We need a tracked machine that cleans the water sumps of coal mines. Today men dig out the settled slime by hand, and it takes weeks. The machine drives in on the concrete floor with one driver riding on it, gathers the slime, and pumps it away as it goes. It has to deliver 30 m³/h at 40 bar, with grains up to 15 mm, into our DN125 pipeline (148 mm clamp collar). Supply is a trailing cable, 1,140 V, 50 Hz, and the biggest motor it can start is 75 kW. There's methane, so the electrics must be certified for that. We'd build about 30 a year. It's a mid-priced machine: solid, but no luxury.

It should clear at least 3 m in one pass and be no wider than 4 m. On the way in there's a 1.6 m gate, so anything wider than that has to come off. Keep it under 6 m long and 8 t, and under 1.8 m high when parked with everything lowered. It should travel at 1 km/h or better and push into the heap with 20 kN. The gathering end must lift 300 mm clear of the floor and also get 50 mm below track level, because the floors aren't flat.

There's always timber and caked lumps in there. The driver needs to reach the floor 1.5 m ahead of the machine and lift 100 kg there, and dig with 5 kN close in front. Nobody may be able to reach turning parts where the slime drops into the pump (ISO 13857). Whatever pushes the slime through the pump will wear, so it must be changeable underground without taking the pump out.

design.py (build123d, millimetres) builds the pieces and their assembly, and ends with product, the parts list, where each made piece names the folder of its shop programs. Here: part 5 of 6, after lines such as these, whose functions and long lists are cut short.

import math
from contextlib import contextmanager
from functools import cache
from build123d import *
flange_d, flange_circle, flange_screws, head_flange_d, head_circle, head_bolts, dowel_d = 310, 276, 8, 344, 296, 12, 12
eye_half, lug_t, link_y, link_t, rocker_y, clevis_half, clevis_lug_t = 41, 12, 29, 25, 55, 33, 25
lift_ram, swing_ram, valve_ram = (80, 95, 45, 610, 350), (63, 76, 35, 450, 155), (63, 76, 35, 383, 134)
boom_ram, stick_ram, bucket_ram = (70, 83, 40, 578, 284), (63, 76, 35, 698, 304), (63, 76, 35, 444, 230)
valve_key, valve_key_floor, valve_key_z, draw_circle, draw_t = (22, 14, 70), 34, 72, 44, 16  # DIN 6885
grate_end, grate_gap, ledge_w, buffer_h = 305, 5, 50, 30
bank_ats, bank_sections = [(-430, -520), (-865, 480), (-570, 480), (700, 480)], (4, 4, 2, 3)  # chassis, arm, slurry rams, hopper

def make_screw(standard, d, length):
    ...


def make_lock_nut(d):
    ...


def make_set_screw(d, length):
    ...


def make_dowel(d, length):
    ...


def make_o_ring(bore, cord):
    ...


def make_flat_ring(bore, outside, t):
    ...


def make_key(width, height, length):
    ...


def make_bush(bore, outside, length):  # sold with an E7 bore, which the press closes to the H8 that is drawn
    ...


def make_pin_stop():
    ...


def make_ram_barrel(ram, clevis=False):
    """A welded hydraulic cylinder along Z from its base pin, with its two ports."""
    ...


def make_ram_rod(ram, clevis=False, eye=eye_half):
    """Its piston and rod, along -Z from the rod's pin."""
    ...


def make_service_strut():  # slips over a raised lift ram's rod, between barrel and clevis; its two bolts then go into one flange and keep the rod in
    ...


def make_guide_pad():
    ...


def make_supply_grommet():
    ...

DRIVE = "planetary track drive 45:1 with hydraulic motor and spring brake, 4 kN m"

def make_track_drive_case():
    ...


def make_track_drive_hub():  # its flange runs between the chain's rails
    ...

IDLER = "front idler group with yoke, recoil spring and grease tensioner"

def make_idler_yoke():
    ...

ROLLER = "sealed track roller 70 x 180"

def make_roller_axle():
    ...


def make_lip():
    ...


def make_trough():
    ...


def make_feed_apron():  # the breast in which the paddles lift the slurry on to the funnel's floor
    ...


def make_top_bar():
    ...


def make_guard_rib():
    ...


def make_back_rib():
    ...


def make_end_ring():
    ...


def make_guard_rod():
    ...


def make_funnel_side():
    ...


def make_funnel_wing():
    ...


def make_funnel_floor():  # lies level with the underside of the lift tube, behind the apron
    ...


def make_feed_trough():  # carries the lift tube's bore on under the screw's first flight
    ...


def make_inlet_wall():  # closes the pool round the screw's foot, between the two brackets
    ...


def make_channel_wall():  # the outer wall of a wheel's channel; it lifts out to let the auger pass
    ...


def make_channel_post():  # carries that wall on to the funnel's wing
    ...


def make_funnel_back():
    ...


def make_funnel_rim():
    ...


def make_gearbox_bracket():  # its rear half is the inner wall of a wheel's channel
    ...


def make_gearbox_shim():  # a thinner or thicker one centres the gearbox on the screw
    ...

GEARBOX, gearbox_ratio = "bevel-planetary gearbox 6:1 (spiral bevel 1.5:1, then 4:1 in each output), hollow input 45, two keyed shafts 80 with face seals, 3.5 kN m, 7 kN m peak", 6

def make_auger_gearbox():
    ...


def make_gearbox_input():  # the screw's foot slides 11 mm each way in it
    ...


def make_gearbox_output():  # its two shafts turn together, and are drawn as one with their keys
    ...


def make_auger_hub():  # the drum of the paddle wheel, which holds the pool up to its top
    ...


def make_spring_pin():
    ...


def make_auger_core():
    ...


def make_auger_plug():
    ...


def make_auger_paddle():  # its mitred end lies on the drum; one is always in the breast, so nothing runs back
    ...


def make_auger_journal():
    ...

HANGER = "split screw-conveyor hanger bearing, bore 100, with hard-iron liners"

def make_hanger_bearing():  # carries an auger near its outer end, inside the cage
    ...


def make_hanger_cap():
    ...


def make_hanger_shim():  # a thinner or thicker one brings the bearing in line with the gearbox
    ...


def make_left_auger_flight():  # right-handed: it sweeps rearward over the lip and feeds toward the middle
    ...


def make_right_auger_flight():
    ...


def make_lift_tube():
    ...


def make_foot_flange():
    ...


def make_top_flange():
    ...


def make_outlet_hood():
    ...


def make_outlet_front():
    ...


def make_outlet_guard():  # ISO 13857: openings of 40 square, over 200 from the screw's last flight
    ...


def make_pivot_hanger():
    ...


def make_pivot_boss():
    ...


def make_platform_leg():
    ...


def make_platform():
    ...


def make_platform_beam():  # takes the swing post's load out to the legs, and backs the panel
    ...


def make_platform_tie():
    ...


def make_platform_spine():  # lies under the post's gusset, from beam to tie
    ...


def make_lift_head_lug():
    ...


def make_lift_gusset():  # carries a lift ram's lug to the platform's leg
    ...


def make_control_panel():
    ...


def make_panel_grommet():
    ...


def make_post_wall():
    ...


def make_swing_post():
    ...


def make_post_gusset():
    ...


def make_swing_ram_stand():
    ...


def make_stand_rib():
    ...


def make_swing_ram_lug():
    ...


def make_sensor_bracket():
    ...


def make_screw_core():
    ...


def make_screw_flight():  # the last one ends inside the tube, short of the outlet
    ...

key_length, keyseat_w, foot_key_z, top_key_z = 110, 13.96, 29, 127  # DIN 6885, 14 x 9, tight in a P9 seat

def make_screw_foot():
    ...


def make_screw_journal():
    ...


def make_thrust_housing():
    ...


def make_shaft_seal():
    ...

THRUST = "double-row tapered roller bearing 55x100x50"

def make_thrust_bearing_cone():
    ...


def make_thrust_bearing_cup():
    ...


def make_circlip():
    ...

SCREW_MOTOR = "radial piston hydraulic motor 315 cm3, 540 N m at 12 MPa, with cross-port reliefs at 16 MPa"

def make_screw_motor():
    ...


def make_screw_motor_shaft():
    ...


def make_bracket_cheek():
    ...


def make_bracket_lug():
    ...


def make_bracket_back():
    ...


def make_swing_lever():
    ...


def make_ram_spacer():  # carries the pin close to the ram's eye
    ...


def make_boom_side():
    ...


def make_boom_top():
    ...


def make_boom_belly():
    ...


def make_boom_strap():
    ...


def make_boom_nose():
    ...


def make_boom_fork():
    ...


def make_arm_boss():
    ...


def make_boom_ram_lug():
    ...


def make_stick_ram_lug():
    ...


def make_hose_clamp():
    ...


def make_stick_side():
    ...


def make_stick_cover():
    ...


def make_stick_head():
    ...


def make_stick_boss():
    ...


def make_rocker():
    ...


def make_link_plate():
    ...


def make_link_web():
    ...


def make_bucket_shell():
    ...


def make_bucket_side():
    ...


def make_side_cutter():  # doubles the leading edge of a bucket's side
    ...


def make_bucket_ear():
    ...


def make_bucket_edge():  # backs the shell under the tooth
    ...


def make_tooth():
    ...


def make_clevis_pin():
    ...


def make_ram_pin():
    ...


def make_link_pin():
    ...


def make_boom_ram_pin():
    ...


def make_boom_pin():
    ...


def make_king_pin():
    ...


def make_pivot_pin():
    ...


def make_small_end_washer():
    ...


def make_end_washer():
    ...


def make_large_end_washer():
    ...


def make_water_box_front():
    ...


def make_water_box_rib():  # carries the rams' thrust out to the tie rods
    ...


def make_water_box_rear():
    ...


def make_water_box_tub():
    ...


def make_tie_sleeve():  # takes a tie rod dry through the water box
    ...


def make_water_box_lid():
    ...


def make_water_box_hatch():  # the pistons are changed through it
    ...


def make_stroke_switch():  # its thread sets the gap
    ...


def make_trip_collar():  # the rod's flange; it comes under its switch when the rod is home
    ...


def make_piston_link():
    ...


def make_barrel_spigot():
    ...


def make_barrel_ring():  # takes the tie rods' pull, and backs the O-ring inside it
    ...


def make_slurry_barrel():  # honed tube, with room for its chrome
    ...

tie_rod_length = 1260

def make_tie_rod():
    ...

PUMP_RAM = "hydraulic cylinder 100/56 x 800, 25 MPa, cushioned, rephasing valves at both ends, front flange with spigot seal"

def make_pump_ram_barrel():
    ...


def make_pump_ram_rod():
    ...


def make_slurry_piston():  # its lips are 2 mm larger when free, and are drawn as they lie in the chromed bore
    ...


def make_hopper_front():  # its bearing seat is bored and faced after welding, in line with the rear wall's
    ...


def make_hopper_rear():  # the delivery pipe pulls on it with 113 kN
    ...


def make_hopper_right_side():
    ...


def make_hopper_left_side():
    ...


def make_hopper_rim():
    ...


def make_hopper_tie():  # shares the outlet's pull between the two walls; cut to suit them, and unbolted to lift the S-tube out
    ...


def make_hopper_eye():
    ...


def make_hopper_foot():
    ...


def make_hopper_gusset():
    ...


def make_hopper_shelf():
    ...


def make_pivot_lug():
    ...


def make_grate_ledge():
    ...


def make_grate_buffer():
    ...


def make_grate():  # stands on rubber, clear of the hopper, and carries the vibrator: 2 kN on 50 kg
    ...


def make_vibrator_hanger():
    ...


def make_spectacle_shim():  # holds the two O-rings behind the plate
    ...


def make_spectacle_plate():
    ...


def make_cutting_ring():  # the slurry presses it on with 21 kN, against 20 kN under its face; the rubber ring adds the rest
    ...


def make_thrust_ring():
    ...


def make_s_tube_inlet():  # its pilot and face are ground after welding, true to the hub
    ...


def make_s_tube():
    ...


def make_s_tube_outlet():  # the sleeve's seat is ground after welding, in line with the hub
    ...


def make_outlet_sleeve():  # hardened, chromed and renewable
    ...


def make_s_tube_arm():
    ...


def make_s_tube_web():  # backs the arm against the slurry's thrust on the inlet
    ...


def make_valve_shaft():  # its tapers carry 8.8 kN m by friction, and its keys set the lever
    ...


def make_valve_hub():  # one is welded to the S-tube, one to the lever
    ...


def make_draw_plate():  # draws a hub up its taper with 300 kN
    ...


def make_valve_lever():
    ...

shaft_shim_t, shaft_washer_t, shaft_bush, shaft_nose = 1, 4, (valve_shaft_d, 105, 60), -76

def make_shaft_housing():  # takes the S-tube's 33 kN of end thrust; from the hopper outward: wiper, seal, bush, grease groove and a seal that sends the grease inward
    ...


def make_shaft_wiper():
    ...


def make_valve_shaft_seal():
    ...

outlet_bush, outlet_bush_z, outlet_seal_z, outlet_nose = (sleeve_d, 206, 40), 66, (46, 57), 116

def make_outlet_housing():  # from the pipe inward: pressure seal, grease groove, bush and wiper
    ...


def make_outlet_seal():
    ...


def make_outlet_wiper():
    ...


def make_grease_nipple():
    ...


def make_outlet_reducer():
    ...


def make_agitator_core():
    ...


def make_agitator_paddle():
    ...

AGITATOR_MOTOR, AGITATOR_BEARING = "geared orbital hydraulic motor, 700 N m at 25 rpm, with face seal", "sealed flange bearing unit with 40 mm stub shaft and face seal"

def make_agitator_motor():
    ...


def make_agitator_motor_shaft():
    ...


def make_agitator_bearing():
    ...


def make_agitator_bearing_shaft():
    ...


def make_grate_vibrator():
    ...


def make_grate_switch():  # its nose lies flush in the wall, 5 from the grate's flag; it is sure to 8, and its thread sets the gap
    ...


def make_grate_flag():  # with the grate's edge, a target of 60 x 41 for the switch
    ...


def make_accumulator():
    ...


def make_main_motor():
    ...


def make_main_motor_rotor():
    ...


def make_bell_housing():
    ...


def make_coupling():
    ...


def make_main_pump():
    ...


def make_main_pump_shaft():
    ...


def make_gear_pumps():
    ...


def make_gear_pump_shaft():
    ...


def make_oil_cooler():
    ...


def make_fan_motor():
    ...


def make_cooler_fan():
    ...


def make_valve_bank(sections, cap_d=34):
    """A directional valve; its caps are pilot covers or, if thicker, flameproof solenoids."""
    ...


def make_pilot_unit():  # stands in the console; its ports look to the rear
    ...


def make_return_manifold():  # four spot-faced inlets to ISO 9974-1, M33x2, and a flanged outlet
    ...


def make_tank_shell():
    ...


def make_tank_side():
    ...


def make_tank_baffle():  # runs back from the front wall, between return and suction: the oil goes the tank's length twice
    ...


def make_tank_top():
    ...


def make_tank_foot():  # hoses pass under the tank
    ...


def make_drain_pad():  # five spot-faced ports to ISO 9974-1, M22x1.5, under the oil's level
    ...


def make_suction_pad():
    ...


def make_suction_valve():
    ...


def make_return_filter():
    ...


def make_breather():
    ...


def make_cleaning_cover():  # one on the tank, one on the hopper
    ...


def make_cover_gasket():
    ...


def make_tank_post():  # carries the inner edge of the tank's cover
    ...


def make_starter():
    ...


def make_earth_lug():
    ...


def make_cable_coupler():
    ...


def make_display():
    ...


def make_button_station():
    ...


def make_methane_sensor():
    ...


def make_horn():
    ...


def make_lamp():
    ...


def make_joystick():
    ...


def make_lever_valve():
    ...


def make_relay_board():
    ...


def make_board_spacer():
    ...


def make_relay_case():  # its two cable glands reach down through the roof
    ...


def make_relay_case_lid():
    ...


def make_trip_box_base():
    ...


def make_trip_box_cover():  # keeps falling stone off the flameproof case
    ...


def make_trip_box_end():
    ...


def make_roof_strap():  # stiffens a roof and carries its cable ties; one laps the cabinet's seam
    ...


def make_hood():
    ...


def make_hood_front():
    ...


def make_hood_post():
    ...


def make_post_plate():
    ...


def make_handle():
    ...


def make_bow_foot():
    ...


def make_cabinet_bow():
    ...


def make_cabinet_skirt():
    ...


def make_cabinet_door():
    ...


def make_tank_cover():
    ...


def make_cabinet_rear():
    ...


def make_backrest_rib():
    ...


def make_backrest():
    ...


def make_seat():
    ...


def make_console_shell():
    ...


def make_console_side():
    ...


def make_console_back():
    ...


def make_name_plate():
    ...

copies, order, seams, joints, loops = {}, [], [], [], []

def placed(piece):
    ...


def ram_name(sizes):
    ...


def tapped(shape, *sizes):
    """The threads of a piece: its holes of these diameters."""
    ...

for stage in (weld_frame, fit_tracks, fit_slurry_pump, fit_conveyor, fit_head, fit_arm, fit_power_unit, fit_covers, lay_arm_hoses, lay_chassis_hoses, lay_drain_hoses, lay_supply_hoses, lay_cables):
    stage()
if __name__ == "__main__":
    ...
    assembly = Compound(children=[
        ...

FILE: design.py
        *[place * make_water_box_front() for place in placed("Water box front")],  # Water box front
        *[place * make_tie_sleeve() for place in placed("Tie sleeve")],  # Tie sleeve
        *[place * make_water_box_rear() for place in placed("Water box rear")],  # Water box rear
        *[place * make_water_box_tub() for place in placed("Water box tub")],  # Water box tub
        *[place * make_barrel_spigot() for place in placed("Barrel spigot")],  # Barrel spigot
        *[place * make_water_box_rib() for place in placed("Water box rib")],  # Water box rib
        *[place * make_screw("ISO4017", 16, 20) for place in placed("Drain plug")],  # Drain plug
        *[place * make_pump_ram_barrel() for place in placed("Pump ram barrel")],  # Pump ram barrel
        *[place * make_pump_ram_rod() for place in placed("Pump ram rod")],  # Pump ram rod
        *[place * make_screw("ISO4762", 16, 50) for place in placed("Pump ram bolt")],  # Pump ram bolt
        *[place * make_trip_collar() for place in placed("Trip collar")],  # Trip collar
        *[place * make_screw("ISO4762", 20, 50) for place in placed("Piston bolt")],  # Piston bolt
        *[place * make_piston_link() for place in placed("Piston link")],  # Piston link
        *[place * make_slurry_piston() for place in placed("Slurry piston")],  # Slurry piston
        *[place * make_screw("ISO4017", 12, 35) for place in placed("Link bolt")],  # Link bolt
        *[place * make_water_box_lid() for place in placed("Water box lid")],  # Water box lid
        *[place * make_water_box_hatch() for place in placed("Water box hatch")],  # Water box hatch
        *[place * make_screw("ISO4017", 8, 30) for place in placed("Hatch bolt")],  # Hatch bolt
        *[place * make_stroke_switch() for place in placed("Stroke switch")],  # Stroke switch
        *[place * make_barrel_ring() for place in placed("Barrel ring")],  # Barrel ring
        *[place * make_o_ring(205, 4) for place in placed("Barrel O-ring")],  # Barrel O-ring
        *[place * make_slurry_barrel() for place in placed("Slurry barrel")],  # Slurry barrel
        *[place * make_hopper_front() for place in placed("Hopper front")],  # Hopper front
        *[place * make_hopper_left_side() for place in placed("Hopper left side")],  # Hopper left side
        *[place * make_hopper_right_side() for place in placed("Hopper right side")],  # Hopper right side
        *[place * make_hopper_rear() for place in placed("Hopper rear")],  # Hopper rear
        *[place * make_pivot_lug() for place in placed("Pivot lug")],  # Pivot lug
        *[place * make_pin_stop() for place in placed("Pivot pin stop")],  # Pivot pin stop
        *[place * make_hopper_rim() for place in placed("Hopper rim")],  # Hopper rim
        *[place * make_hopper_eye() for place in placed("Hopper eye")],  # Hopper eye
        *[place * make_hopper_shelf() for place in placed("Hopper shelf")],  # Hopper shelf
        *[place * make_hopper_foot() for place in placed("Hopper foot")],  # Hopper foot
        *[place * make_hopper_gusset() for place in placed("Hopper gusset")],  # Hopper gusset
        *[place * make_grate_ledge() for place in placed("Grate ledge")],  # Grate ledge
        *[place * make_spectacle_shim() for place in placed("Spectacle shim")],  # Spectacle shim
        *[place * make_spectacle_plate() for place in placed("Spectacle plate")],  # Spectacle plate
        *[place * make_screw("ISO4762", 12, 60) for place in placed("Spectacle bolt")],  # Spectacle bolt
        *[place * make_screw("ISO4017", 12, 60) for place in placed("Spectacle foot bolt")],  # Spectacle foot bolt
        *[place * make_cover_gasket() for place in placed("Cover gasket")],  # Cover gasket
        *[place * make_cleaning_cover() for place in placed("Cleaning cover")],  # Cleaning cover
        *[place * make_screw("ISO4017", 8, 20) for place in placed("Lid bolt")],  # Lid bolt
        *[place * make_agitator_core() for place in placed("Agitator core")],  # Agitator core
        *[place * make_agitator_paddle() for place in placed("Agitator paddle")],  # Agitator paddle
        *[place * make_agitator_motor() for place in placed("Agitator motor")],  # Agitator motor
        *[place * make_agitator_motor_shaft() for place in placed("Agitator motor shaft")],  # Agitator motor shaft
        *[place * make_screw("ISO4017", 12, 30) for place in placed("Agitator bolt")],  # Agitator bolt
        *[place * make_agitator_bearing() for place in placed("Agitator bearing")],  # Agitator bearing
        *[place * make_agitator_bearing_shaft() for place in placed("Agitator bearing shaft")],  # Agitator bearing shaft
        *[place * make_screw("ISO4017", 16, 90) for place in placed("Agitator cross bolt")],  # Agitator cross bolt
        *[place * make_lock_nut(16) for place in placed("Lock nut")],  # Lock nut
        *[place * make_s_tube() for place in placed("S-tube")],  # S-tube
        *[place * make_s_tube_web() for place in placed("S-tube web")],  # S-tube web
        *[place * make_s_tube_inlet() for place in placed("S-tube inlet")],  # S-tube inlet
        *[place * make_s_tube_outlet() for place in placed("S-tube outlet")],  # S-tube outlet
        *[place * make_s_tube_arm() for place in placed("S-tube arm")],  # S-tube arm
        *[place * make_valve_hub() for place in placed("Valve hub")],  # Valve hub
        *[place * make_outlet_sleeve() for place in placed("Outlet sleeve")],  # Outlet sleeve
        *[place * make_thrust_ring() for place in placed("Thrust ring")],  # Thrust ring
        *[place * make_cutting_ring() for place in placed("Cutting ring")],  # Cutting ring
        *[place * make_outlet_housing() for place in placed("Outlet housing")],  # Outlet housing
        *[place * make_outlet_seal() for place in placed("Outlet seal")],  # Outlet seal
        *[place * make_bush(*outlet_bush) for place in placed("Outlet bush")],  # Outlet bush
        *[place * make_outlet_wiper() for place in placed("Outlet wiper")],  # Outlet wiper
        *[place * make_o_ring(233, 4) for place in placed("Outlet wall O-ring")],  # Outlet wall O-ring
        *[place * make_set_screw(10, 10) for place in placed("Grease plug")],  # Grease plug
        *[place * make_grease_nipple() for place in placed("Grease nipple")],  # Grease nipple
        *[place * make_o_ring(167, 4) for place in placed("Reducer O-ring")],  # Reducer O-ring
        *[place * make_outlet_reducer() for place in placed("Outlet reducer")],  # Outlet reducer
        *[place * make_screw("ISO4762", 12, 70) for place in placed("Outlet bolt")],  # Outlet bolt
        *[place * make_valve_shaft() for place in placed("Valve shaft")],  # Valve shaft
        *[place * make_key(*valve_key) for place in placed("Valve key")],  # Valve key
        *[place * make_draw_plate() for place in placed("Draw plate")],  # Draw plate
        *[place * make_screw("ISO4762", 16, 45) for place in placed("Draw bolt")],  # Draw bolt
        *[place * make_shaft_housing() for place in placed("Shaft housing")],  # Shaft housing
        *[place * make_bush(*shaft_bush) for place in placed("Shaft bush")],  # Shaft bush
        *[place * make_valve_shaft_seal() for place in placed("Valve shaft seal")],  # Valve shaft seal
        *[place * make_shaft_wiper() for place in placed("Shaft wiper")],  # Shaft wiper
        *[place * make_o_ring(123, 4) for place in placed("Shaft wall O-ring")],  # Shaft wall O-ring
        *[place * make_screw("ISO4762", 12, 45) for place in placed("Shaft housing bolt")],  # Shaft housing bolt
        *[place * make_flat_ring(90.5, 130, shaft_washer_t) for place in placed("Shaft washer")],  # Shaft washer
        *[place * make_flat_ring(90.2, 130, shaft_shim_t) for place in placed("Shaft shim")],  # Shaft shim
        *[place * make_valve_lever() for place in placed("Valve lever")],  # Valve lever
        *[place * make_hopper_tie() for place in placed("Hopper tie")],  # Hopper tie
        *[place * make_screw("ISO4017", 20, 70) for place in placed("Hopper tie bolt")],  # Hopper tie bolt
        *[place * make_grate_buffer() for place in placed("Grate buffer")],  # Grate buffer
        *[place * make_grate() for place in placed("Grate")],  # Grate
        *[place * make_vibrator_hanger() for place in placed("Vibrator hanger")],  # Vibrator hanger
        *[place * make_grate_flag() for place in placed("Grate flag")],  # Grate flag
        *[place * make_grate_vibrator() for place in placed("Grate vibrator")],  # Grate vibrator
        *[place * make_screw("ISO4762", 10, 25) for place in placed("Vibrator bolt")],  # Vibrator bolt
        *[place * make_screw("ISO4017", 10, 25) for place in placed("Grate bolt")],  # Grate bolt
        *[place * make_grate_switch() for place in placed("Grate switch")],  # Grate switch
        *[place * make_button_station() for place in placed("Button station")],  # Button station
        *[place * make_screw("ISO4762", 6, 12) for place in placed("Box screw")],  # Box screw
        *[place * make_screw("ISO4017", 20, 60) for place in placed("Hopper bolt")],  # Hopper bolt
        *[place * make_screw("ISO4017", 12, 30) for place in placed("Foot bolt")],  # Foot bolt
        *[place * make_tie_rod() for place in placed("Tie rod")],  # Tie rod
        *[place * make_lock_nut(20) for place in placed("Tie rod nut")],  # Tie rod nut
        *[place * make_ram_barrel(valve_ram, clevis=True) for place in placed("Valve ram barrel")],  # Valve ram barrel
        *[place * make_ram_rod(valve_ram, clevis=True) for place in placed("Valve ram rod")],  # Valve ram rod
        *[place * make_clevis_pin() for place in placed("Clevis pin")],  # Clevis pin
        *[place * make_small_end_washer() for place in placed("Small end washer")],  # Small end washer
        *[place * make_screw("ISO4017", 10, 20) for place in placed("Pin bolt")],  # Pin bolt
        *[place * make_ram_barrel(lift_ram, clevis=True) for place in placed("Lift ram barrel")],  # Lift ram barrel
        *[place * make_ram_rod(lift_ram, clevis=True) for place in placed("Lift ram rod")],  # Lift ram rod
        *[place * make_lift_tube() for place in placed("Lift tube")],  # Lift tube
        *[place * make_foot_flange() for place in placed("Foot flange")],  # Foot flange
        *[place * make_outlet_hood() for place in placed("Outlet hood")],  # Outlet hood
        *[place * make_top_flange() for place in placed("Top flange")],  # Top flange
        *[place * make_outlet_front() for place in placed("Outlet front")],  # Outlet front
        *[place * make_pivot_hanger() for place in placed("Pivot hanger")],  # Pivot hanger
        *[place * make_pivot_boss() for place in placed("Pivot boss")],  # Pivot boss
        *[place * make_platform_leg() for place in placed("Platform leg")],  # Platform leg
        *[place * make_platform_tie() for place in placed("Platform tie")],  # Platform tie
        *[place * make_platform_spine() for place in placed("Platform spine")],  # Platform spine
        *[place * make_platform_beam() for place in placed("Platform beam")],  # Platform beam
        *[place * make_platform() for place in placed("Platform")],  # Platform
        *[place * make_lift_head_lug() for place in placed("Lift head lug")],  # Lift head lug
        *[place * make_lift_gusset() for place in placed("Lift gusset")],  # Lift gusset
        *[place * make_swing_post() for place in placed("Swing post")],  # Swing post
        *[place * make_post_gusset() for place in placed("Post gusset")],  # Post gusset
        *[place * make_post_wall() for place in placed("Post wall")],  # Post wall
        *[place * make_control_panel() for place in placed("Control panel")],  # Control panel
        *[place * make_swing_ram_stand() for place in placed("Swing ram stand")],  # Swing ram stand
        *[place * make_stand_rib() for place in placed("Stand rib")],  # Stand rib
        *[place * make_swing_ram_lug() for place in placed("Swing ram lug")],  # Swing ram lug
        *[place * make_sensor_bracket() for place in placed("Sensor bracket")],  # Sensor bracket
        *[place * make_dowel(dowel_d, 36) for place in placed("Head dowel")],  # Head dowel
        *[place * make_guide_pad() for place in placed("Guide pad")],  # Guide pad
        *[place * make_screw("ISO4762", 8, 20) for place in placed("Pad screw")],  # Pad screw
        *[place * make_bush(60, 70, 60) for place in placed("Pivot bush")],  # Pivot bush
        *[place * make_bush(40, 48, 40) for place in placed("Arm bush")],  # Arm bush
        *[place * make_screw_core() for place in placed("Screw core")],  # Screw core
        *[place * make_screw_flight() for place in placed("Screw flight")],  # Screw flight
        *[place * make_screw_foot() for place in placed("Screw foot")],  # Screw foot
        *[place * make_screw_journal() for place in placed("Screw journal")],  # Screw journal
        *[place * make_thrust_housing() for place in placed("Thrust housing")],  # Thrust housing
        *[place * make_shaft_seal() for place in placed("Shaft seal")],  # Shaft seal
        *[place * make_thrust_bearing_cup() for place in placed("Thrust bearing cup")],  # Thrust bearing cup
        *[place * make_thrust_bearing_cone() for place in placed("Thrust bearing cone")],  # Thrust bearing cone
        *[place * make_flat_ring(55.1, 68, 3) for place in placed("Support washer")],  # Support washer
        *[place * make_circlip() for place in placed("Circlip")],  # Circlip
        *[place * make_key(14, 9, key_length) for place in placed("Key")],  # Key
        *[place * make_screw("ISO4762", 10, 45) for place in placed("Flange screw")],  # Flange screw
        *[place * make_outlet_guard() for place in placed("Outlet guard")],  # Outlet guard
        *[place * make_screw("ISO4017", 8, 16) for place in placed("Guard screw")],  # Guard screw
        *[place * make_screw_motor() for place in placed("Screw motor")],  # Screw motor
        *[place * make_screw_motor_shaft() for place in placed("Screw motor shaft")],  # Screw motor shaft
        *[place * make_screw("ISO4762", 12, 35) for place in placed("Screw motor bolt")],  # Screw motor bolt
        *[place * make_methane_sensor() for place in placed("Methane sensor")],  # Methane sensor
        *[place * make_panel_grommet() for place in placed("Panel grommet")],  # Panel grommet
        *[place * make_display() for place in placed("Display")],  # Display
        *[place * make_horn() for place in placed("Horn")],  # Horn
        *[place * make_pivot_pin() for place in placed("Pivot pin")],  # Pivot pin
        *[place * make_large_end_washer() for place in placed("Large end washer")],  # Large end washer
        *[place * make_lip() for place in placed("Lip")],  # Lip
        *[place * make_trough() for place in placed("Trough")],  # Trough
        *[place * make_feed_apron() for place in placed("Feed apron")],  # Feed apron
        *[place * make_funnel_side() for place in placed("Funnel side")],  # Funnel side
        *[place * make_funnel_floor() for place in placed("Funnel floor")],  # Funnel floor
        *[place * make_feed_trough() for place in placed("Feed trough")],  # Feed trough
        *[place * make_funnel_back() for place in placed("Funnel back")],  # Funnel back
        *[place * make_funnel_wing() for place in placed("Funnel wing")],  # Funnel wing
        *[place * make_top_bar() for place in placed("Top bar")],  # Top bar
        *[place * make_funnel_rim() for place in placed("Funnel rim")],  # Funnel rim
        *[place * make_guard_rib() for place in placed("Guard rib")],  # Guard rib
        *[place * make_back_rib() for place in placed("Back rib")],  # Back rib
        *[place * make_end_ring() for place in placed("End ring")],  # End ring
        *[place * make_guard_rod() for place in placed("Guard rod")],  # Guard rod
        *[place * make_gearbox_bracket() for place in placed("Gearbox bracket")],  # Gearbox bracket
        *[place * make_inlet_wall() for place in placed("Inlet wall")],  # Inlet wall
        *[place * make_channel_post() for place in placed("Channel post")],  # Channel post
        *[place * make_screw("ISO4017", 16, 35) for place in placed("Head bolt")],  # Head bolt
        *[place * make_auger_gearbox() for place in placed("Auger gearbox")],  # Auger gearbox
        *[place * make_gearbox_input() for place in placed("Gearbox input")],  # Gearbox input
        *[place * make_gearbox_output() for place in placed("Gearbox output")],  # Gearbox output
        *[place * make_gearbox_shim() for place in placed("Gearbox shim")],  # Gearbox shim
        *[place * make_screw("ISO4017", 20, 45) for place in placed("Gearbox bolt")],  # Gearbox bolt
        *[place * make_auger_core() for place in placed("Auger core")],  # Auger core
        *[place * make_left_auger_flight() for place in placed("Left auger flight")],  # Left auger flight
        *[place * make_auger_journal() for place in placed("Auger journal")],  # Auger journal
        *[place * make_auger_plug() for place in placed("Auger plug")],  # Auger plug
        *[place * make_auger_hub() for place in placed("Auger hub")],  # Auger hub
        *[place * make_auger_paddle() for place in placed("Auger paddle")],  # Auger paddle
        *[place * make_hanger_bearing() for place in placed("Hanger bearing")],  # Hanger bearing
        *[place * make_hanger_cap() for place in placed("Hanger cap")],  # Hanger cap
        *[place * make_screw("ISO4762", 10, 40) for place in placed("Cap screw")],  # Cap screw
        *[place * make_spring_pin() for place in placed("Spring pin")],  # Spring pin
        *[place * make_hanger_shim() for place in placed("Hanger shim")],  # Hanger shim
        *[place * make_screw("ISO4762", 16, 60) for place in placed("Hanger bolt")],  # Hanger bolt
        *[place * make_channel_wall() for place in placed("Channel wall")],  # Channel wall
        *[place * make_screw("ISO4017", 12, 20) for place in placed("Channel bolt")],  # Channel bolt
        *[place * make_right_auger_flight() for place in placed("Right auger flight")],  # Right auger flight
        *[place * make_flat_ring(41, 80, 2) for place in placed("Thrust washer")],  # Thrust washer
        *[place * make_bracket_back() for place in placed("Bracket back")],  # Bracket back
        *[place * make_bracket_lug() for place in placed("Bracket lug")],  # Bracket lug
        *[place * make_bracket_cheek() for place in placed("Bracket cheek")],  # Bracket cheek
        *[place * make_ram_spacer() for place in placed("Ram spacer")],  # Ram spacer
        *[place * make_swing_lever() for place in placed("Swing lever")],  # Swing lever
        *[place * make_pin_stop() for place in placed("Pin stop")],  # Pin stop
        *[place * make_king_pin() for place in placed("King pin")],  # King pin
        *[place * make_end_washer() for place in placed("End washer")],  # End washer
        *[place * make_ram_barrel(swing_ram, clevis=True) for place in placed("Swing ram barrel")],  # Swing ram barrel
        *[place * make_ram_rod(swing_ram, clevis=True) for place in placed("Swing ram rod")],  # Swing ram rod
        *[place * make_boom_belly() for place in placed("Boom belly")],  # Boom belly
        *[place * make_boom_side() for place in placed("Boom side")],  # Boom side
        *[place * make_boom_top() for place in placed("Boom top")],  # Boom top
        *[place * make_boom_strap() for place in placed("Boom strap")],  # Boom strap
        *[place * make_boom_nose() for place in placed("Boom nose")],  # Boom nose
        *[place * make_arm_boss() for place in placed("Arm boss")],  # Arm boss
        *[place * make_boom_fork() for place in placed("Boom fork")],  # Boom fork

        *[place * make_boom_ram_lug() for place in placed("Boom ram lug")],  # Boom ram lug
        *[place * make_stick_ram_lug() for place in placed("Stick ram lug")],  # Stick ram lug
        *[place * make_hose_clamp() for place in placed("Hose clamp")],  # Hose clamp
        *[place * make_screw("ISO4017", 8, 40) for place in placed("Clamp bolt")],  # Clamp bolt
        *[place * make_boom_pin() for place in placed("Boom pin")],  # Boom pin
        *[place * make_ram_barrel(boom_ram) for place in placed("Boom ram barrel")],  # Boom ram barrel
        *[place * make_ram_rod(boom_ram) for place in placed("Boom ram rod")],  # Boom ram rod
        *[place * make_boom_ram_pin() for place in placed("Boom ram pin")],  # Boom ram pin
        *[place * make_ram_pin() for place in placed("Ram pin")],  # Ram pin
        *[place * make_stick_cover() for place in placed("Stick cover")],  # Stick cover
        *[place * make_stick_side() for place in placed("Stick side")],  # Stick side
        *[place * make_stick_head() for place in placed("Stick head")],  # Stick head
        *[place * make_stick_boss() for place in placed("Stick boss")],  # Stick boss
        *[place * make_bush(30, 36, 30) for place in placed("Link bush")],  # Link bush
        *[place * make_ram_barrel(stick_ram) for place in placed("Stick ram barrel")],  # Stick ram barrel
        *[place * make_ram_rod(stick_ram) for place in placed("Stick ram rod")],  # Stick ram rod
        *[place * make_bucket_shell() for place in placed("Bucket shell")],  # Bucket shell
        *[place * make_bucket_side() for place in placed("Bucket side")],  # Bucket side
        *[place * make_bucket_ear() for place in placed("Bucket ear")],  # Bucket ear
        *[place * make_bucket_edge() for place in placed("Bucket edge")],  # Bucket edge
        *[place * make_tooth() for place in placed("Tooth")],  # Tooth
        *[place * make_side_cutter() for place in placed("Side cutter")],  # Side cutter
        *[place * make_link_pin() for place in placed("Link pin")],  # Link pin
        *[place * make_rocker() for place in placed("Rocker")],  # Rocker
        *[place * make_link_web() for place in placed("Link web")],  # Link web
        *[place * make_link_plate() for place in placed("Link plate")],  # Link plate
        *[place * make_ram_barrel(bucket_ram) for place in placed("Bucket ram barrel")],  # Bucket ram barrel
        *[place * make_ram_rod(bucket_ram, eye=link_y) for place in placed("Bucket ram rod")],  # Bucket ram rod
        *[place * make_starter() for place in placed("Starter")],  # Starter
        *[place * make_screw("ISO4017", 10, 25) for place in placed("Deck bolt")],  # Deck bolt
        *[place * make_valve_bank(bank_sections[0]) for place in placed("Valve bank")],  # Valve bank
        *[place * make_valve_bank(bank_sections[2], 50) for place in placed("Pump valve")],  # Pump valve
        *[place * make_valve_bank(bank_sections[3], 50) for place in placed("Shift valve")],  # Shift valve
        *[place * make_return_manifold() for place in placed("Return manifold")],  # Return manifold
        *[place * make_screw("ISO4762", 10, 100) for place in placed("Manifold bolt")],  # Manifold bolt
        *[place * make_pilot_unit() for place in placed("Pilot unit")],  # Pilot unit
        *[place * make_accumulator() for place in placed("Accumulator")],  # Accumulator
        *[place * make_cable_coupler() for place in placed("Cable coupler")],  # Cable coupler
        *[place * make_supply_grommet() for place in placed("Supply grommet")],  # Supply grommet
        *[place * make_earth_lug() for place in placed("Earth lug")],  # Earth lug
        *[place * make_screw("ISO4017", 10, 16) for place in placed("Earth bolt")],  # Earth bolt
        *[place * make_main_motor() for place in placed("Main motor")],  # Main motor
        *[place * make_main_motor_rotor() for place in placed("Main motor rotor")],  # Main motor rotor
        *[place * make_coupling() for place in placed("Coupling")],  # Coupling
        *[place * make_bell_housing() for place in placed("Bell housing")],  # Bell housing
        *[place * make_screw("ISO4017", 16, 70) for place in placed("Bell bolt")],  # Bell bolt
        *[place * make_main_pump() for place in placed("Main pump")],  # Main pump
        *[place * make_main_pump_shaft() for place in placed("Main pump shaft")],  # Main pump shaft
        *[place * make_screw("ISO4762", 20, 50) for place in placed("Pump bolt")],  # Pump bolt
        *[place * make_gear_pumps() for place in placed("Gear pumps")],  # Gear pumps
        *[place * make_gear_pump_shaft() for place in placed("Gear pump shaft")],  # Gear pump shaft
        *[place * make_screw("ISO4762", 16, 45) for place in placed("Gear pump bolt")],  # Gear pump bolt
        *[place * make_screw("ISO4017", 20, 55) for place in placed("Motor bolt")],  # Motor bolt
        *[place * make_oil_cooler() for place in placed("Oil cooler")],  # Oil cooler
        *[place * make_fan_motor() for place in placed("Fan motor")],  # Fan motor
        *[place * make_cooler_fan() for place in placed("Cooler fan")],  # Cooler fan
        *[place * make_tank_shell() for place in placed("Tank shell")],  # Tank shell
        *[place * make_tank_side() for place in placed("Tank side")],  # Tank side
        *[place * make_tank_baffle() for place in placed("Tank baffle")],  # Tank baffle
        *[place * make_tank_top() for place in placed("Tank top")],  # Tank top
        *[place * make_tank_foot() for place in placed("Tank foot")],  # Tank foot
        *[place * make_tank_post() for place in placed("Tank post")],  # Tank post
        *[place * make_suction_pad() for place in placed("Suction pad")],  # Suction pad
        *[place * make_drain_pad() for place in placed("Drain pad")],  # Drain pad
        *[place * make_suction_valve() for place in placed("Suction valve")],  # Suction valve
        *[place * make_screw("ISO4762", 10, 25) for place in placed("Suction bolt")],  # Suction bolt
        *[place * make_return_filter() for place in placed("Return filter")],  # Return filter
        *[place * make_breather() for place in placed("Breather")],  # Breather
        *[place * make_backrest() for place in placed("Backrest")],  # Backrest
        *[place * make_backrest_rib() for place in placed("Backrest rib")],  # Backrest rib
        *[place * make_seat() for place in placed("Seat")],  # Seat
        *[place * make_screw("ISO7380", 8, 12) for place in placed("Cover screw")],  # Cover screw
        *[place * make_console_shell() for place in placed("Console shell")],  # Console shell
        *[place * make_console_side() for place in placed("Console side")],  # Console side
        *[place * make_console_back() for place in placed("Console back")],  # Console back
        *[place * make_name_plate() for place in placed("Name plate")],  # Name plate
        *[place * make_joystick() for place in placed("Joystick")],  # Joystick
        *[place * make_lever_valve() for place in placed("Lever valve")],  # Lever valve
        *[place * make_bow_foot() for place in placed("Bow foot")],  # Bow foot
        *[place * make_cabinet_bow() for place in placed("Cabinet bow")],  # Cabinet bow
        *[place * make_screw("ISO4017", 10, 30) for place in placed("Bow bolt")],  # Bow bolt
        *[place * make_tank_cover() for place in placed("Tank cover")],  # Tank cover
        *[place * make_cabinet_rear() for place in placed("Cabinet rear")],  # Cabinet rear
        *[place * make_post_plate() for place in placed("Post plate")],  # Post plate
        *[place * make_roof_strap() for place in placed("Roof strap")],  # Roof strap
        *[place * make_handle() for place in placed("Handle")],  # Handle
        *[place * make_cabinet_skirt() for place in placed("Cabinet skirt")],  # Cabinet skirt
        *[place * make_cabinet_door() for place in placed("Cabinet door")],  # Cabinet door
        *[place * make_hood() for place in placed("Hood")],  # Hood
        *[place * make_hood_front() for place in placed("Hood front")],  # Hood front
        *[place * make_hood_post() for place in placed("Hood post")],  # Hood post
        *[place * make_lamp() for place in placed("Lamp")],  # Lamp
        *[place * make_trip_box_base() for place in placed("Trip box base")],  # Trip box base
        *[place * make_relay_case() for place in placed("Relay case")],  # Relay case
        *[place * make_screw("ISO4017", 8, 25) for place in placed("Case bolt")],  # Case bolt
        *[place * make_board_spacer() for place in placed("Board spacer")],  # Board spacer
        *[place * make_relay_board() for place in placed("Relay board")],  # Relay board
        *[place * make_screw("ISO7380", 3, 6) for place in placed("Board screw")],  # Board screw
        *[place * make_relay_case_lid() for place in placed("Relay case lid")],  # Relay case lid
        *[place * make_screw("ISO4762", 6, 25) for place in placed("Case screw")],  # Case screw
        *[place * make_trip_box_cover() for place in placed("Trip box cover")],  # Trip box cover
        *[place * make_trip_box_end() for place in placed("Trip box end")],  # Trip box end
        *[place * make_screw("ISO7380", 5, 10) for place in placed("Trip box screw")],  # Trip box screw
        *[place * make_service_strut() for place in placed("Service strut")],  # Service strut
        *[place * make_screw("ISO4017", 10, 25) for place in placed("Strut bolt")],  # Strut bolt
    ])

    bodies = {}
    for piece, fitted in copies.items():
        for k, (body, _) in enumerate(fitted):
            bodies.setdefault(body, []).append(f"{piece}-{k + 1}")
    drive = lambda joint, fixed, moving, rated, peak, speed, brake=False: {"joint": joint, "by": [fixed, moving], "rated": rated, "peak": peak, "speed": speed, "brake": brake}
    ram_drive = lambda joint, piece, *ratings, held=True: drive(joint, piece + " barrel-1", piece + " rod-1", *ratings, brake=held)
    YELLOW, BLACK = "#f0b919 paint", "#1c1c1e paint"
    S235, S355, WEAR, ALLOY = "mild steel S235", "structural steel S355", "wear steel 450 HB", "alloy steel 42CrMo4"

    product = {
        "name": "Tracked mine-sump cleaning machine, 30 m3/h, 75 kW",
        "yearly": 30,
        "pieces": {
            "Cross member": {"folder": "cross_member", "material": S355, "finish": BLACK},
            "Rail": {"folder": "rail", "material": S355, "finish": BLACK},
            "Rail cap": {"folder": "rail_cap", "material": S235, "finish": BLACK},
            "Rail flange": {"folder": "rail_flange", "material": S355, "finish": BLACK},
            "Front tie": {"folder": "front_tie", "material": S355, "finish": BLACK},
            "Rear tie": {"folder": "rear_tie", "material": S355, "finish": BLACK},
            "Tie cap": {"folder": "tie_cap", "material": S235, "finish": BLACK},
            "Belly plate": {"folder": "belly_plate", "material": S355, "finish": BLACK},
            "Rear step": {"folder": "rear_step", "material": S235, "finish": BLACK},
            "Lift foot lug": {"folder": "lift_foot_lug", "material": S355, "finish": BLACK},
            "Track beam": {"folder": "track_beam", "material": S235, "finish": BLACK},
            "Beam bulkhead": {"folder": "beam_bulkhead", "material": S355, "finish": BLACK},
            "Roller saddle": {"folder": "roller_saddle", "material": S355, "finish": BLACK},
            "Idler guide": {"folder": "idler_guide", "material": S355, "finish": BLACK},
            "Drive plate": {"folder": "drive_plate", "material": S355, "finish": BLACK},
            "Lifting eye": {"folder": "lifting_eye", "material": S355, "finish": BLACK},
            "Track guard": {"folder": "track_guard", "material": S235, "finish": BLACK},
            "Drive stay": {"folder": "drive_stay", "material": S355, "finish": BLACK},
            "Left deck": {"folder": "left_deck", "material": S235, "finish": BLACK},
            "Right deck": {"folder": "right_deck", "material": S235, "finish": BLACK},
            "Rear deck": {"folder": "rear_deck", "material": S235, "finish": BLACK},
            "Deck edge": {"folder": "deck_edge", "material": S235, "finish": BLACK},
            "Deck nose": {"folder": "deck_nose", "material": S235, "finish": BLACK},
            "Cover lug": {"folder": "cover_lug", "material": S235, "finish": BLACK},
            "Motor bearer": {"folder": "motor_bearer", "material": S355, "finish": BLACK},
            "Motor pad": {"folder": "motor_pad", "material": S355, "finish": BLACK},
            "Valve ram stand": {"folder": "valve_ram_stand", "material": S355, "finish": BLACK},
            "Stand gusset": {"folder": "stand_gusset", "material": S355, "finish": BLACK},
            "Guide post": {"folder": "guide_post", "material": S355, "finish": BLACK},
            "Guide bar": {"folder": "guide_bar", "material": S355, "finish": BLACK},
            "Lug bush": {"bought": "self-lubricating bronze bush 30x36x25, graphite plugged", "finish": "bronze", "material": "bronze", "grams": 68},
            "Spherical bearing": {"bought": "spherical plain bearing GE 30, 30x47x22, sealed, maintenance-free", "finish": "steel", "material": "bearing steel", "grams": 160},
            "Idler yoke": {"bought": IDLER, "finish": BLACK, "material": "cast steel", "grams": 22000, "threads": tapped(make_idler_yoke(), 12)},
            "Idler": {"bought": IDLER, "finish": BLACK, "material": "cast steel", "grams": 26500},
            "Tensioner bolt": {"bought": "ISO4017 M12x35"},
            "Roller axle": {"bought": ROLLER, "finish": BLACK, "material": "steel", "grams": 1100, "threads": tapped(make_roller_axle(), 12)},
            "Track roller": {"bought": ROLLER, "finish": BLACK, "material": "steel", "grams": 3400},
            "Roller shim": {"bought": "shim washer 13x37x1", "finish": "steel", "material": "steel", "grams": 7},
            "Roller bolt": {"bought": "ISO4017 M12x30"},
            "Track drive case": {"bought": DRIVE, "finish": BLACK, "material": "cast iron", "grams": 32000, "threads": tapped(make_track_drive_case(), 12)},
            "Track drive hub": {"bought": DRIVE, "finish": "#2a2a2d paint", "material": "cast iron", "grams": 32000, "threads": tapped(make_track_drive_hub(), 12)},
            "Drive bolt": {"bought": "ISO4762 M12x45"},
            "Sprocket": {"folder": "sprocket", "material": WEAR, "finish": BLACK},
            "Sprocket bolt": {"bought": "ISO4017 M12x35"},
            "Track chain": {"bought": "steel crawler chain, 40 links of 101.6 pitch with 300 triple-grouser shoes", "finish": BLACK, "material": "steel", "grams": 220000},
            "Deck strap": {"folder": "deck_strap", "material": S235, "finish": BLACK},
            "Strap bolt": {"bought": "ISO4017 M10x20"},
            "Water box front": {"folder": "water_box_front", "material": S355, "finish": BLACK},
            "Tie sleeve": {"folder": "tie_sleeve", "material": S235, "finish": BLACK},
            "Water box rear": {"folder": "water_box_rear", "material": S355, "finish": BLACK},
            "Water box tub": {"folder": "water_box_tub", "material": S235, "finish": BLACK},
            "Barrel spigot": {"folder": "barrel_spigot", "material": S355, "finish": BLACK},
            "Water box rib": {"folder": "water_box_rib", "material": S355, "finish": BLACK},
            "Drain plug": {"bought": "ISO4017 M16x20"},
            "Pump ram barrel": {"bought": PUMP_RAM, "finish": BLACK, "material": "steel", "grams": 41000},
            "Pump ram rod": {"bought": PUMP_RAM, "finish": "chrome", "material": "steel", "grams": 25000, "threads": tapped(make_pump_ram_rod(), 20)},
            "Pump ram bolt": {"bought": "ISO4762 M16x50"},
            "Trip collar": {"folder": "trip_collar", "material": S355, "finish": "zinc steel"},
            "Piston bolt": {"bought": "ISO4762 M20x50"},
            "Piston link": {"folder": "piston_link", "material": S355, "finish": "zinc steel"},
            "Slurry piston": {"bought": "polyurethane piston ram DN200 on a flanged steel core", "finish": "#c8702a plastic", "material": "polyurethane", "grams": 9000, "threads": tapped(make_slurry_piston(), 12)},
            "Link bolt": {"bought": "ISO4017 M12x35"},
            "Water box lid": {"folder": "water_box_lid", "material": S235, "finish": BLACK},
            "Water box hatch": {"folder": "water_box_hatch", "material": S235, "finish": BLACK},
            "Hatch bolt": {"bought": "ISO4017 M8x30"},
            "Stroke switch": {"bought": "intrinsically safe inductive switch M18x1 with lock nut, range 8 mm, 24 V", "finish": "steel", "material": "stainless steel", "grams": 140, "threads": [{"male": True, "d": 18, "pitch": 1, "from": [0, 0, 0], "to": [0, 0, -60]}]},
            "Barrel ring": {"folder": "barrel_ring", "material": S355, "finish": "steel"},
            "Barrel O-ring": {"bought": "ORING 205x4", "material": "rubber NBR"},
            "Slurry barrel": {"folder": "slurry_barrel", "material": "steel C45", "finish": "chrome"},
            "Hopper front": {"folder": "hopper_front", "material": S355, "finish": BLACK, "threads": tapped(make_hopper_front(), 12, 20)},
            "Hopper left side": {"folder": "hopper_left_side", "material": S355, "finish": BLACK},
            "Hopper right side": {"folder": "hopper_right_side", "material": S355, "finish": BLACK},
            "Hopper rear": {"folder": "hopper_rear", "material": S355, "finish": BLACK},
            "Pivot lug": {"folder": "pivot_lug", "material": S355, "finish": BLACK},
            "Pivot pin stop": {"folder": "pin_stop", "material": S235, "finish": BLACK},
            "Hopper rim": {"folder": "hopper_rim", "material": S235, "finish": BLACK},
            "Hopper eye": {"folder": "hopper_eye", "material": S355, "finish": BLACK},
            "Hopper shelf": {"folder": "hopper_shelf", "material": S235, "finish": BLACK},
            "Hopper foot": {"folder": "hopper_foot", "material": S235, "finish": BLACK},
            "Hopper gusset": {"folder": "hopper_gusset", "material": S235, "finish": BLACK},
            "Grate ledge": {"folder": "grate_ledge", "material": S235, "finish": BLACK},
            "Spectacle shim": {"folder": "spectacle_shim", "material": S235, "finish": "steel"},
            "Spectacle plate": {"folder": "spectacle_plate", "material": WEAR, "finish": "steel"},
            "Spectacle bolt": {"bought": "ISO4762 M12x60"},
            "Spectacle foot bolt": {"bought": "ISO4017 M12x60"},
            "Cover gasket": {"folder": "cover_gasket", "material": "rubber NBR", "finish": "black rubber"},
            "Cleaning cover": {"folder": "cleaning_cover", "material": S235, "finish": BLACK},
            "Lid bolt": {"bought": "ISO4017 M8x20"},
            "Agitator core": {"folder": "agitator_core", "material": S355, "finish": BLACK},
            "Agitator paddle": {"folder": "agitator_paddle", "material": S355, "finish": BLACK},
            "Agitator motor": {"bought": AGITATOR_MOTOR, "finish": "#2a2a2d paint", "material": "cast iron", "grams": 42000, "threads": tapped(make_agitator_motor(), 12)},
            "Agitator motor shaft": {"bought": AGITATOR_MOTOR, "finish": "steel", "material": "steel", "grams": 1600},
            "Agitator bolt": {"bought": "ISO4017 M12x30"},
            "Agitator bearing": {"bought": AGITATOR_BEARING, "finish": "#2a2a2d paint", "material": "cast iron", "grams": 6000, "threads": tapped(make_agitator_bearing(), 12)},
            "Agitator bearing shaft": {"bought": AGITATOR_BEARING, "finish": "steel", "material": "steel", "grams": 1600},
            "Agitator cross bolt": {"bought": "ISO4017 M16x90"},
            "Lock nut": {"bought": "ISO7040 M16"},
            "S-tube": {"folder": "s_tube", "material": "cast steel", "finish": BLACK},
            "S-tube web": {"folder": "s_tube_web", "material": S355, "finish": BLACK},
            "S-tube inlet": {"folder": "s_tube_inlet", "material": S355, "finish": BLACK},
            "S-tube outlet": {"folder": "s_tube_outlet", "material": S355, "finish": BLACK},
            "S-tube arm": {"folder": "s_tube_arm", "material": S355, "finish": BLACK},
            "Valve hub": {"folder": "valve_hub", "material": S355, "finish": BLACK},
            "Outlet sleeve": {"folder": "outlet_sleeve", "material": "steel C45", "finish": "chrome"},
            "Thrust ring": {"folder": "thrust_ring", "material": "rubber NBR", "finish": "black rubber"},
            "Cutting ring": {"folder": "cutting_ring", "material": ALLOY, "finish": "steel"},
            "Outlet housing": {"folder": "outlet_housing", "material": S355, "finish": BLACK},
            "Outlet seal": {"bought": "U-cup rod seal 190x206x10, 25 MPa", "finish": "black rubber", "material": "rubber NBR", "grams": 45},
            "Outlet bush": {"bought": "self-lubricating bronze bush 190x206x40, graphite plugged", "finish": "bronze", "material": "bronze", "grams": 1750},
            "Outlet wiper": {"bought": "wiper seal 190x206x9, metal cased", "finish": "black rubber", "material": "rubber NBR", "grams": 90},
            "Outlet wall O-ring": {"bought": "ORING 233x4", "material": "rubber NBR"},
            "Grease plug": {"bought": "ISO4026 M10x10"},
            "Grease nipple": {"bought": "grease nipple DIN 71412 A M10", "finish": "zinc steel", "material": "steel", "grams": 8, "threads": [{"male": True, "d": 10, "pitch": 1.5, "from": [0, 0, 0], "to": [0, 0, -7]}]},
            "Reducer O-ring": {"bought": "ORING 167x4", "material": "rubber NBR"},
            "Outlet reducer": {"bought": "flanged pipe reducer DN160 to DN125 with 148 clamp collar", "finish": BLACK, "material": "steel", "grams": 9500},
            "Outlet bolt": {"bought": "ISO4762 M12x70"},
            "Valve shaft": {"folder": "valve_shaft", "material": ALLOY, "finish": "chrome"},
            "Valve key": {"bought": "parallel key DIN 6885 A 22x14x70", "finish": "steel", "material": "steel", "grams": 158},
            "Draw plate": {"folder": "draw_plate", "material": S355, "finish": BLACK},
            "Draw bolt": {"bought": "ISO4762 M16x45"},
            "Shaft housing": {"folder": "shaft_housing", "material": S355, "finish": BLACK},
            "Shaft bush": {"bought": "self-lubricating bronze bush 90x105x60, graphite plugged, with grease grooves", "finish": "bronze", "material": "bronze", "grams": 1200},
            "Valve shaft seal": {"bought": "U-cup rod seal 90x105x10", "finish": "black rubber", "material": "rubber NBR", "grams": 20},
            "Shaft wiper": {"bought": "wiper seal 90x105x8, metal cased", "finish": "black rubber", "material": "rubber NBR", "grams": 35},
            "Shaft wall O-ring": {"bought": "ORING 123x4", "material": "rubber NBR"},
            "Shaft housing bolt": {"bought": "ISO4762 M12x45"},
            "Shaft washer": {"bought": "self-lubricating bronze thrust washer 90.5x130x4", "finish": "bronze", "material": "bronze", "grams": 240},
            "Shaft shim": {"bought": "shim washer 90x130x1", "finish": "steel", "material": "spring steel", "grams": 54},
            "Valve lever": {"folder": "valve_lever", "material": S355, "finish": BLACK},
            "Hopper tie": {"folder": "hopper_tie", "material": S355, "finish": BLACK},
            "Hopper tie bolt": {"bought": "ISO4017 M20x70"},
            "Grate buffer": {"bought": "rubber-metal buffer 40 x 30, M10 stud and thread, 55 Shore A", "finish": "black rubber", "material": "rubber NR", "grams": 105, "threads": [{"male": True, "d": 10, "pitch": 1.5, "from": [0, 0, 0], "to": [0, 0, -12]}, {"male": False, "d": 10, "pitch": 1.5, "from": [0, 0, buffer_h], "to": [0, 0, buffer_h - 11]}]},
            "Grate": {"folder": "grate", "material": S355, "finish": BLACK},
            "Vibrator hanger": {"folder": "vibrator_hanger", "material": S355, "finish": BLACK},
            "Grate flag": {"folder": "grate_flag", "material": S355, "finish": BLACK},
            "Grate vibrator": {"bought": "hydraulic vibrator 2 kN, flange mounted", "finish": "#3a3a3e paint", "material": "cast iron", "grams": 10500},
            "Vibrator bolt": {"bought": "ISO4762 M10x25"},
            "Grate bolt": {"bought": "ISO4017 M10x25"},
            "Grate switch": {"bought": "intrinsically safe inductive guard switch M30, flush mounting, range 10 mm, on a threaded flange with lock nut, 24 V", "finish": "#3a3a3e paint", "material": "stainless steel", "grams": 900},
            "Button station": {"bought": "flameproof button station with start button and two-pole latching stop, 24 V", "finish": "#3a3a3e paint", "material": "cast iron", "grams": 2200},
            "Box screw": {"bought": "ISO4762 M6x12"},
            "Hopper bolt": {"bought": "ISO4017 M20x60"},
            "Foot bolt": {"bought": "ISO4017 M12x30"},
            "Tie rod": {"bought": f"ROD M20x{tie_rod_length}"},
            "Tie rod nut": {"bought": "ISO7040 M20"},
            "Valve ram barrel": {"bought": ram_name(valve_ram), "finish": BLACK, "material": "steel"},
            "Valve ram rod": {"bought": ram_name(valve_ram), "finish": "chrome", "material": "steel"},
            "Clevis pin": {"folder": "clevis_pin", "material": ALLOY, "finish": "steel"},
            "Small end washer": {"folder": "small_end_washer", "material": S235, "finish": YELLOW},
            "Pin bolt": {"bought": "ISO4017 M10x20"},
            "Lift ram barrel": {"bought": ram_name(lift_ram), "finish": BLACK, "material": "steel"},
            "Lift ram rod": {"bought": ram_name(lift_ram), "finish": "chrome", "material": "steel"},
            "Lift tube": {"folder": "lift_tube", "material": S355, "finish": BLACK},
            "Foot flange": {"folder": "foot_flange", "material": S355, "finish": BLACK},
            "Outlet hood": {"folder": "outlet_hood", "material": S355, "finish": BLACK},
            "Top flange": {"folder": "top_flange", "material": S355, "finish": BLACK},
            "Outlet front": {"folder": "outlet_front", "material": S235, "finish": BLACK},
            "Pivot hanger": {"folder": "pivot_hanger", "material": S355, "finish": BLACK},
            "Pivot boss": {"folder": "pivot_boss", "material": S355, "finish": BLACK},
            "Platform leg": {"folder": "platform_leg", "material": S355, "finish": BLACK},
            "Platform tie": {"folder": "platform_tie", "material": S355, "finish": BLACK},
            "Platform spine": {"folder": "platform_spine", "material": S355, "finish": BLACK},
            "Platform beam": {"folder": "platform_beam", "material": S355, "finish": BLACK},
            "Platform": {"folder": "platform", "material": S355, "finish": YELLOW},
            "Lift head lug": {"folder": "lift_head_lug", "material": S355, "finish": YELLOW},
            "Lift gusset": {"folder": "lift_gusset", "material": S355, "finish": BLACK},
            "Swing post": {"folder": "swing_post", "material": S355, "finish": YELLOW},
            "Post gusset": {"folder": "post_gusset", "material": S355, "finish": YELLOW},
            "Post wall": {"folder": "post_wall", "material": S355, "finish": YELLOW},
            "Control panel": {"folder": "control_panel", "material": S235, "finish": YELLOW},
            "Swing ram stand": {"folder": "swing_ram_stand", "material": S355, "finish": YELLOW},
            "Stand rib": {"folder": "stand_rib", "material": S355, "finish": YELLOW},
            "Swing ram lug": {"folder": "swing_ram_lug", "material": S355, "finish": YELLOW},
            "Sensor bracket": {"folder": "sensor_bracket", "material": S235, "finish": YELLOW},
            "Head dowel": {"bought": "ISO2338 12x36"},
            "Guide pad": {"bought": "self-lubricating bronze wear plate 80x50x20, graphite plugged, two counterbored holes", "finish": "bronze", "material": "bronze", "grams": 650},
            "Pad screw": {"bought": "ISO4762 M8x20"},
            "Pivot bush": {"bought": "self-lubricating bronze bush 60x70x60, graphite plugged", "finish": "bronze", "material": "bronze", "grams": 539},
            "Arm bush": {"bought": "self-lubricating bronze bush 40x48x40, graphite plugged", "finish": "bronze", "material": "bronze", "grams": 195},
            "Screw core": {"folder": "screw_core", "material": S355, "finish": BLACK},
            "Screw flight": {"folder": "screw_flight", "material": S355, "finish": BLACK},
            "Screw foot": {"folder": "screw_foot", "material": S355, "finish": BLACK},
            "Screw journal": {"folder": "screw_journal", "material": S355, "finish": BLACK},
            "Thrust housing": {"folder": "thrust_housing", "material": S355, "finish": BLACK},
            "Shaft seal": {"bought": "radial shaft seal 65x90x10 NBR", "finish": "black rubber", "material": "rubber NBR", "grams": 60},
            "Thrust bearing cup": {"bought": THRUST, "finish": "steel", "material": "bearing steel", "grams": 700},
            "Thrust bearing cone": {"bought": THRUST, "finish": "steel", "material": "bearing steel", "grams": 800},
            "Support washer": {"bought": "support washer DIN 988 S 55x68x3", "finish": "steel", "material": "spring steel", "grams": 29},
            "Circlip": {"bought": "circlip DIN 471 55x2", "finish": "blackened steel", "material": "spring steel", "grams": 12, "flexible": True},
            "Key": {"bought": "parallel key DIN 6885 A 14x9x110", "finish": "steel", "material": "steel", "grams": 105},
            "Flange screw": {"bought": "ISO4762 M10x45"},
            "Outlet guard": {"folder": "outlet_guard", "material": S235, "finish": BLACK},
            "Guard screw": {"bought": "ISO4017 M8x16"},
            "Screw motor": {"bought": SCREW_MOTOR, "finish": "#2a2a2d paint", "material": "cast iron", "grams": 52000},
            "Screw motor shaft": {"bought": SCREW_MOTOR, "finish": "steel", "material": "steel", "grams": 3000},
            "Screw motor bolt": {"bought": "ISO4762 M12x35"},
            "Methane sensor": {"bought": "methane cut-off sensor with sounder, 24 V", "finish": "#d0446a paint", "material": "stainless steel", "grams": 3000, "threads": tapped(make_methane_sensor(), 8)},
            "Panel grommet": {"bought": "cable grommet 34 x 10, for an 8 mm cable", "finish": "black rubber", "material": "rubber NBR", "grams": 14},
            "Display": {"bought": "intrinsically safe display and keypad, 24 V", "finish": "#3a3a3e paint", "material": "aluminium", "grams": 2500},
            "Horn": {"bought": "flameproof start warning horn 24 V 10 W", "finish": "#232326 paint", "material": "cast iron", "grams": 2800},
            "Pivot pin": {"folder": "pivot_pin", "material": ALLOY, "finish": "steel"},
            "Large end washer": {"folder": "large_end_washer", "material": S235, "finish": "zinc steel"},
            "Lip": {"folder": "lip", "material": WEAR, "finish": BLACK},
            "Trough": {"folder": "trough", "material": S355, "finish": BLACK},
            "Feed apron": {"folder": "feed_apron", "material": S355, "finish": BLACK},
            "Funnel side": {"folder": "funnel_side", "material": S355, "finish": BLACK},
            "Funnel floor": {"folder": "funnel_floor", "material": S355, "finish": BLACK},
            "Feed trough": {"folder": "feed_trough", "material": S355, "finish": BLACK},
            "Funnel back": {"folder": "funnel_back", "material": S355, "finish": BLACK},
            "Funnel wing": {"folder": "funnel_wing", "material": S355, "finish": BLACK},
            "Top bar": {"folder": "top_bar", "material": S235, "finish": BLACK},
            "Funnel rim": {"folder": "funnel_rim", "material": S235, "finish": BLACK},
            "Guard rib": {"folder": "guard_rib", "material": S235, "finish": BLACK},
            "Back rib": {"folder": "back_rib", "material": S235, "finish": BLACK},
            "End ring": {"folder": "end_ring", "material": S235, "finish": BLACK},
            "Guard rod": {"folder": "guard_rod", "material": S235, "finish": BLACK},
            "Gearbox bracket": {"folder": "gearbox_bracket", "material": S355, "finish": BLACK},
            "Inlet wall": {"folder": "inlet_wall", "material": S355, "finish": BLACK},
            "Channel post": {"folder": "channel_post", "material": S355, "finish": BLACK},
            "Head bolt": {"bought": "ISO4017 M16x35"},
            "Auger gearbox": {"bought": GEARBOX, "finish": "#3a3a3e paint", "material": "cast iron", "grams": 95000},
            "Gearbox input": {"bought": GEARBOX, "finish": "steel", "material": "steel", "grams": 2000},
            "Gearbox output": {"bought": GEARBOX, "finish": "#3a3a3e paint", "material": "steel", "grams": 28000},
            "Gearbox shim": {"folder": "gearbox_shim", "material": S235, "finish": "zinc steel"},
            "Gearbox bolt": {"bought": "ISO4017 M20x45"},
            "Auger core": {"folder": "auger_core", "material": S355, "finish": BLACK},
            "Left auger flight": {"folder": "left_auger_flight", "material": S355, "finish": BLACK},
            "Auger journal": {"folder": "auger_journal", "material": WEAR, "finish": "steel"},
            "Auger plug": {"folder": "auger_plug", "material": S355, "finish": BLACK},
            "Auger hub": {"folder": "auger_hub", "material": S355, "finish": BLACK},
            "Auger paddle": {"folder": "auger_paddle", "material": S355, "finish": BLACK},
            "Hanger bearing": {"bought": HANGER, "finish": BLACK, "material": "cast steel", "grams": 7000, "threads": tapped(make_hanger_bearing(), 10, 16)},
            "Hanger cap": {"bought": HANGER, "finish": BLACK, "material": "cast steel", "grams": 1200},
            "Cap screw": {"bought": "ISO4762 M10x40"},
            "Spring pin": {"bought": "spring pin ISO 8752 16x120", "finish": "blackened steel", "material": "spring steel", "grams": 110},
            "Hanger shim": {"folder": "hanger_shim", "material": S235, "finish": "steel"},
            "Hanger bolt": {"bought": "ISO4762 M16x60", "finish": BLACK},
            "Channel wall": {"folder": "channel_wall", "material": S355, "finish": BLACK},
            "Channel bolt": {"bought": "ISO4017 M12x20"},
            "Right auger flight": {"folder": "right_auger_flight", "material": S355, "finish": BLACK},
            "Thrust washer": {"bought": "bronze thrust washer 41x80x2", "finish": "bronze", "material": "bronze", "grams": 65},
            "Bracket back": {"folder": "bracket_back", "material": S355, "finish": YELLOW},
            "Bracket lug": {"folder": "bracket_lug", "material": S355, "finish": YELLOW},
            "Bracket cheek": {"folder": "bracket_cheek", "material": S355, "finish": YELLOW},
            "Ram spacer": {"folder": "ram_spacer", "material": S355, "finish": YELLOW},
            "Swing lever": {"folder": "swing_lever", "material": S355, "finish": YELLOW},
            "Pin stop": {"folder": "pin_stop", "material": S235, "finish": YELLOW},
            "King pin": {"folder": "king_pin", "material": ALLOY, "finish": YELLOW},
            "End washer": {"folder": "end_washer", "material": S235, "finish": YELLOW},
            "Swing ram barrel": {"bought": ram_name(swing_ram), "finish": YELLOW, "material": "steel"},
            "Swing ram rod": {"bought": ram_name(swing_ram), "finish": "chrome", "material": "steel"},
            "Boom belly": {"folder": "boom_belly", "material": S355, "finish": YELLOW},
            "Boom side": {"folder": "boom_side", "material": S355, "finish": YELLOW},
            "Boom top": {"folder": "boom_top", "material": S355, "finish": YELLOW},
            "Boom strap": {"folder": "boom_strap", "material": S235, "finish": YELLOW},
            "Boom nose": {"folder": "boom_nose", "material": S355, "finish": YELLOW},
            "Arm boss": {"folder": "arm_boss", "material": S355, "finish": YELLOW},
            "Boom fork": {"folder": "boom_fork", "material": S355, "finish": YELLOW},
            "Boom ram lug": {"folder": "boom_ram_lug", "material": S355, "finish": YELLOW},
            "Stick ram lug": {"folder": "stick_ram_lug", "material": S355, "finish": YELLOW},
            "Hose clamp": {"bought": "twin hose clamp DIN 3015-3, 2 x 15, with cover plate", "finish": YELLOW, "material": "PA6", "grams": 75},
            "Clamp bolt": {"bought": "ISO4017 M8x40"},
            "Boom pin": {"folder": "boom_pin", "material": ALLOY, "finish": YELLOW},
            "Boom ram barrel": {"bought": ram_name(boom_ram), "finish": YELLOW, "material": "steel"},
            "Boom ram rod": {"bought": ram_name(boom_ram), "finish": "chrome", "material": "steel"},
            "Boom ram pin": {"folder": "boom_ram_pin", "material": ALLOY, "finish": YELLOW},
            "Ram pin": {"folder": "ram_pin", "material": ALLOY, "finish": YELLOW},
            "Stick cover": {"folder": "stick_cover", "material": S355, "finish": YELLOW},
            "Stick side": {"folder": "stick_side", "material": S355, "finish": YELLOW},
            "Stick head": {"folder": "stick_head", "material": S355, "finish": YELLOW},
            "Stick boss": {"folder": "stick_boss", "material": S355, "finish": YELLOW},
            "Link bush": {"bought": "self-lubricating bronze bush 30x36x30, graphite plugged", "finish": "bronze", "material": "bronze", "grams": 82},
            "Stick ram barrel": {"bought": ram_name(stick_ram), "finish": YELLOW, "material": "steel"},
            "Stick ram rod": {"bought": ram_name(stick_ram), "finish": "chrome", "material": "steel"},
            "Bucket shell": {"folder": "bucket_shell", "material": S355, "finish": YELLOW},
            "Bucket side": {"folder": "bucket_side", "material": S355, "finish": YELLOW},
            "Bucket ear": {"folder": "bucket_ear", "material": S355, "finish": YELLOW},
            "Bucket edge": {"folder": "bucket_edge", "material": WEAR, "finish": YELLOW},
            "Tooth": {"folder": "tooth", "material": WEAR, "finish": YELLOW},
            "Side cutter": {"folder": "side_cutter", "material": WEAR, "finish": YELLOW},
            "Link pin": {"folder": "link_pin", "material": ALLOY, "finish": YELLOW},
            "Rocker": {"folder": "rocker", "material": S355, "finish": YELLOW},
            "Link web": {"folder": "link_web", "material": S355, "finish": YELLOW},
            "Link plate": {"folder": "link_plate", "material": S355, "finish": YELLOW},
            "Bucket ram barrel": {"bought": ram_name(bucket_ram), "finish": YELLOW, "material": "steel"},
            "Bucket ram rod": {"bought": ram_name(bucket_ram), "finish": "chrome", "material": "steel"},
            "Starter": {"bought": "flameproof two-way starter 1140 V with isolator and 24 V 10 A supply: 120 A vacuum contactor with protection relay; 2 A fused way with its own contactor, overload, phase-loss and thermistor relay; intrinsically safe inputs in a terminal box of their own", "finish": "#85888e paint", "material": "steel", "grams": 270000},
            "Deck bolt": {"bought": "ISO4017 M10x25"},
            "Valve bank": {"bought": "four-section pilot-operated directional valve 100 L/min, 25 MPa, ports G3/4, with reliefs and holding valves", "finish": "#232326 paint", "material": "cast iron", "grams": 42000},
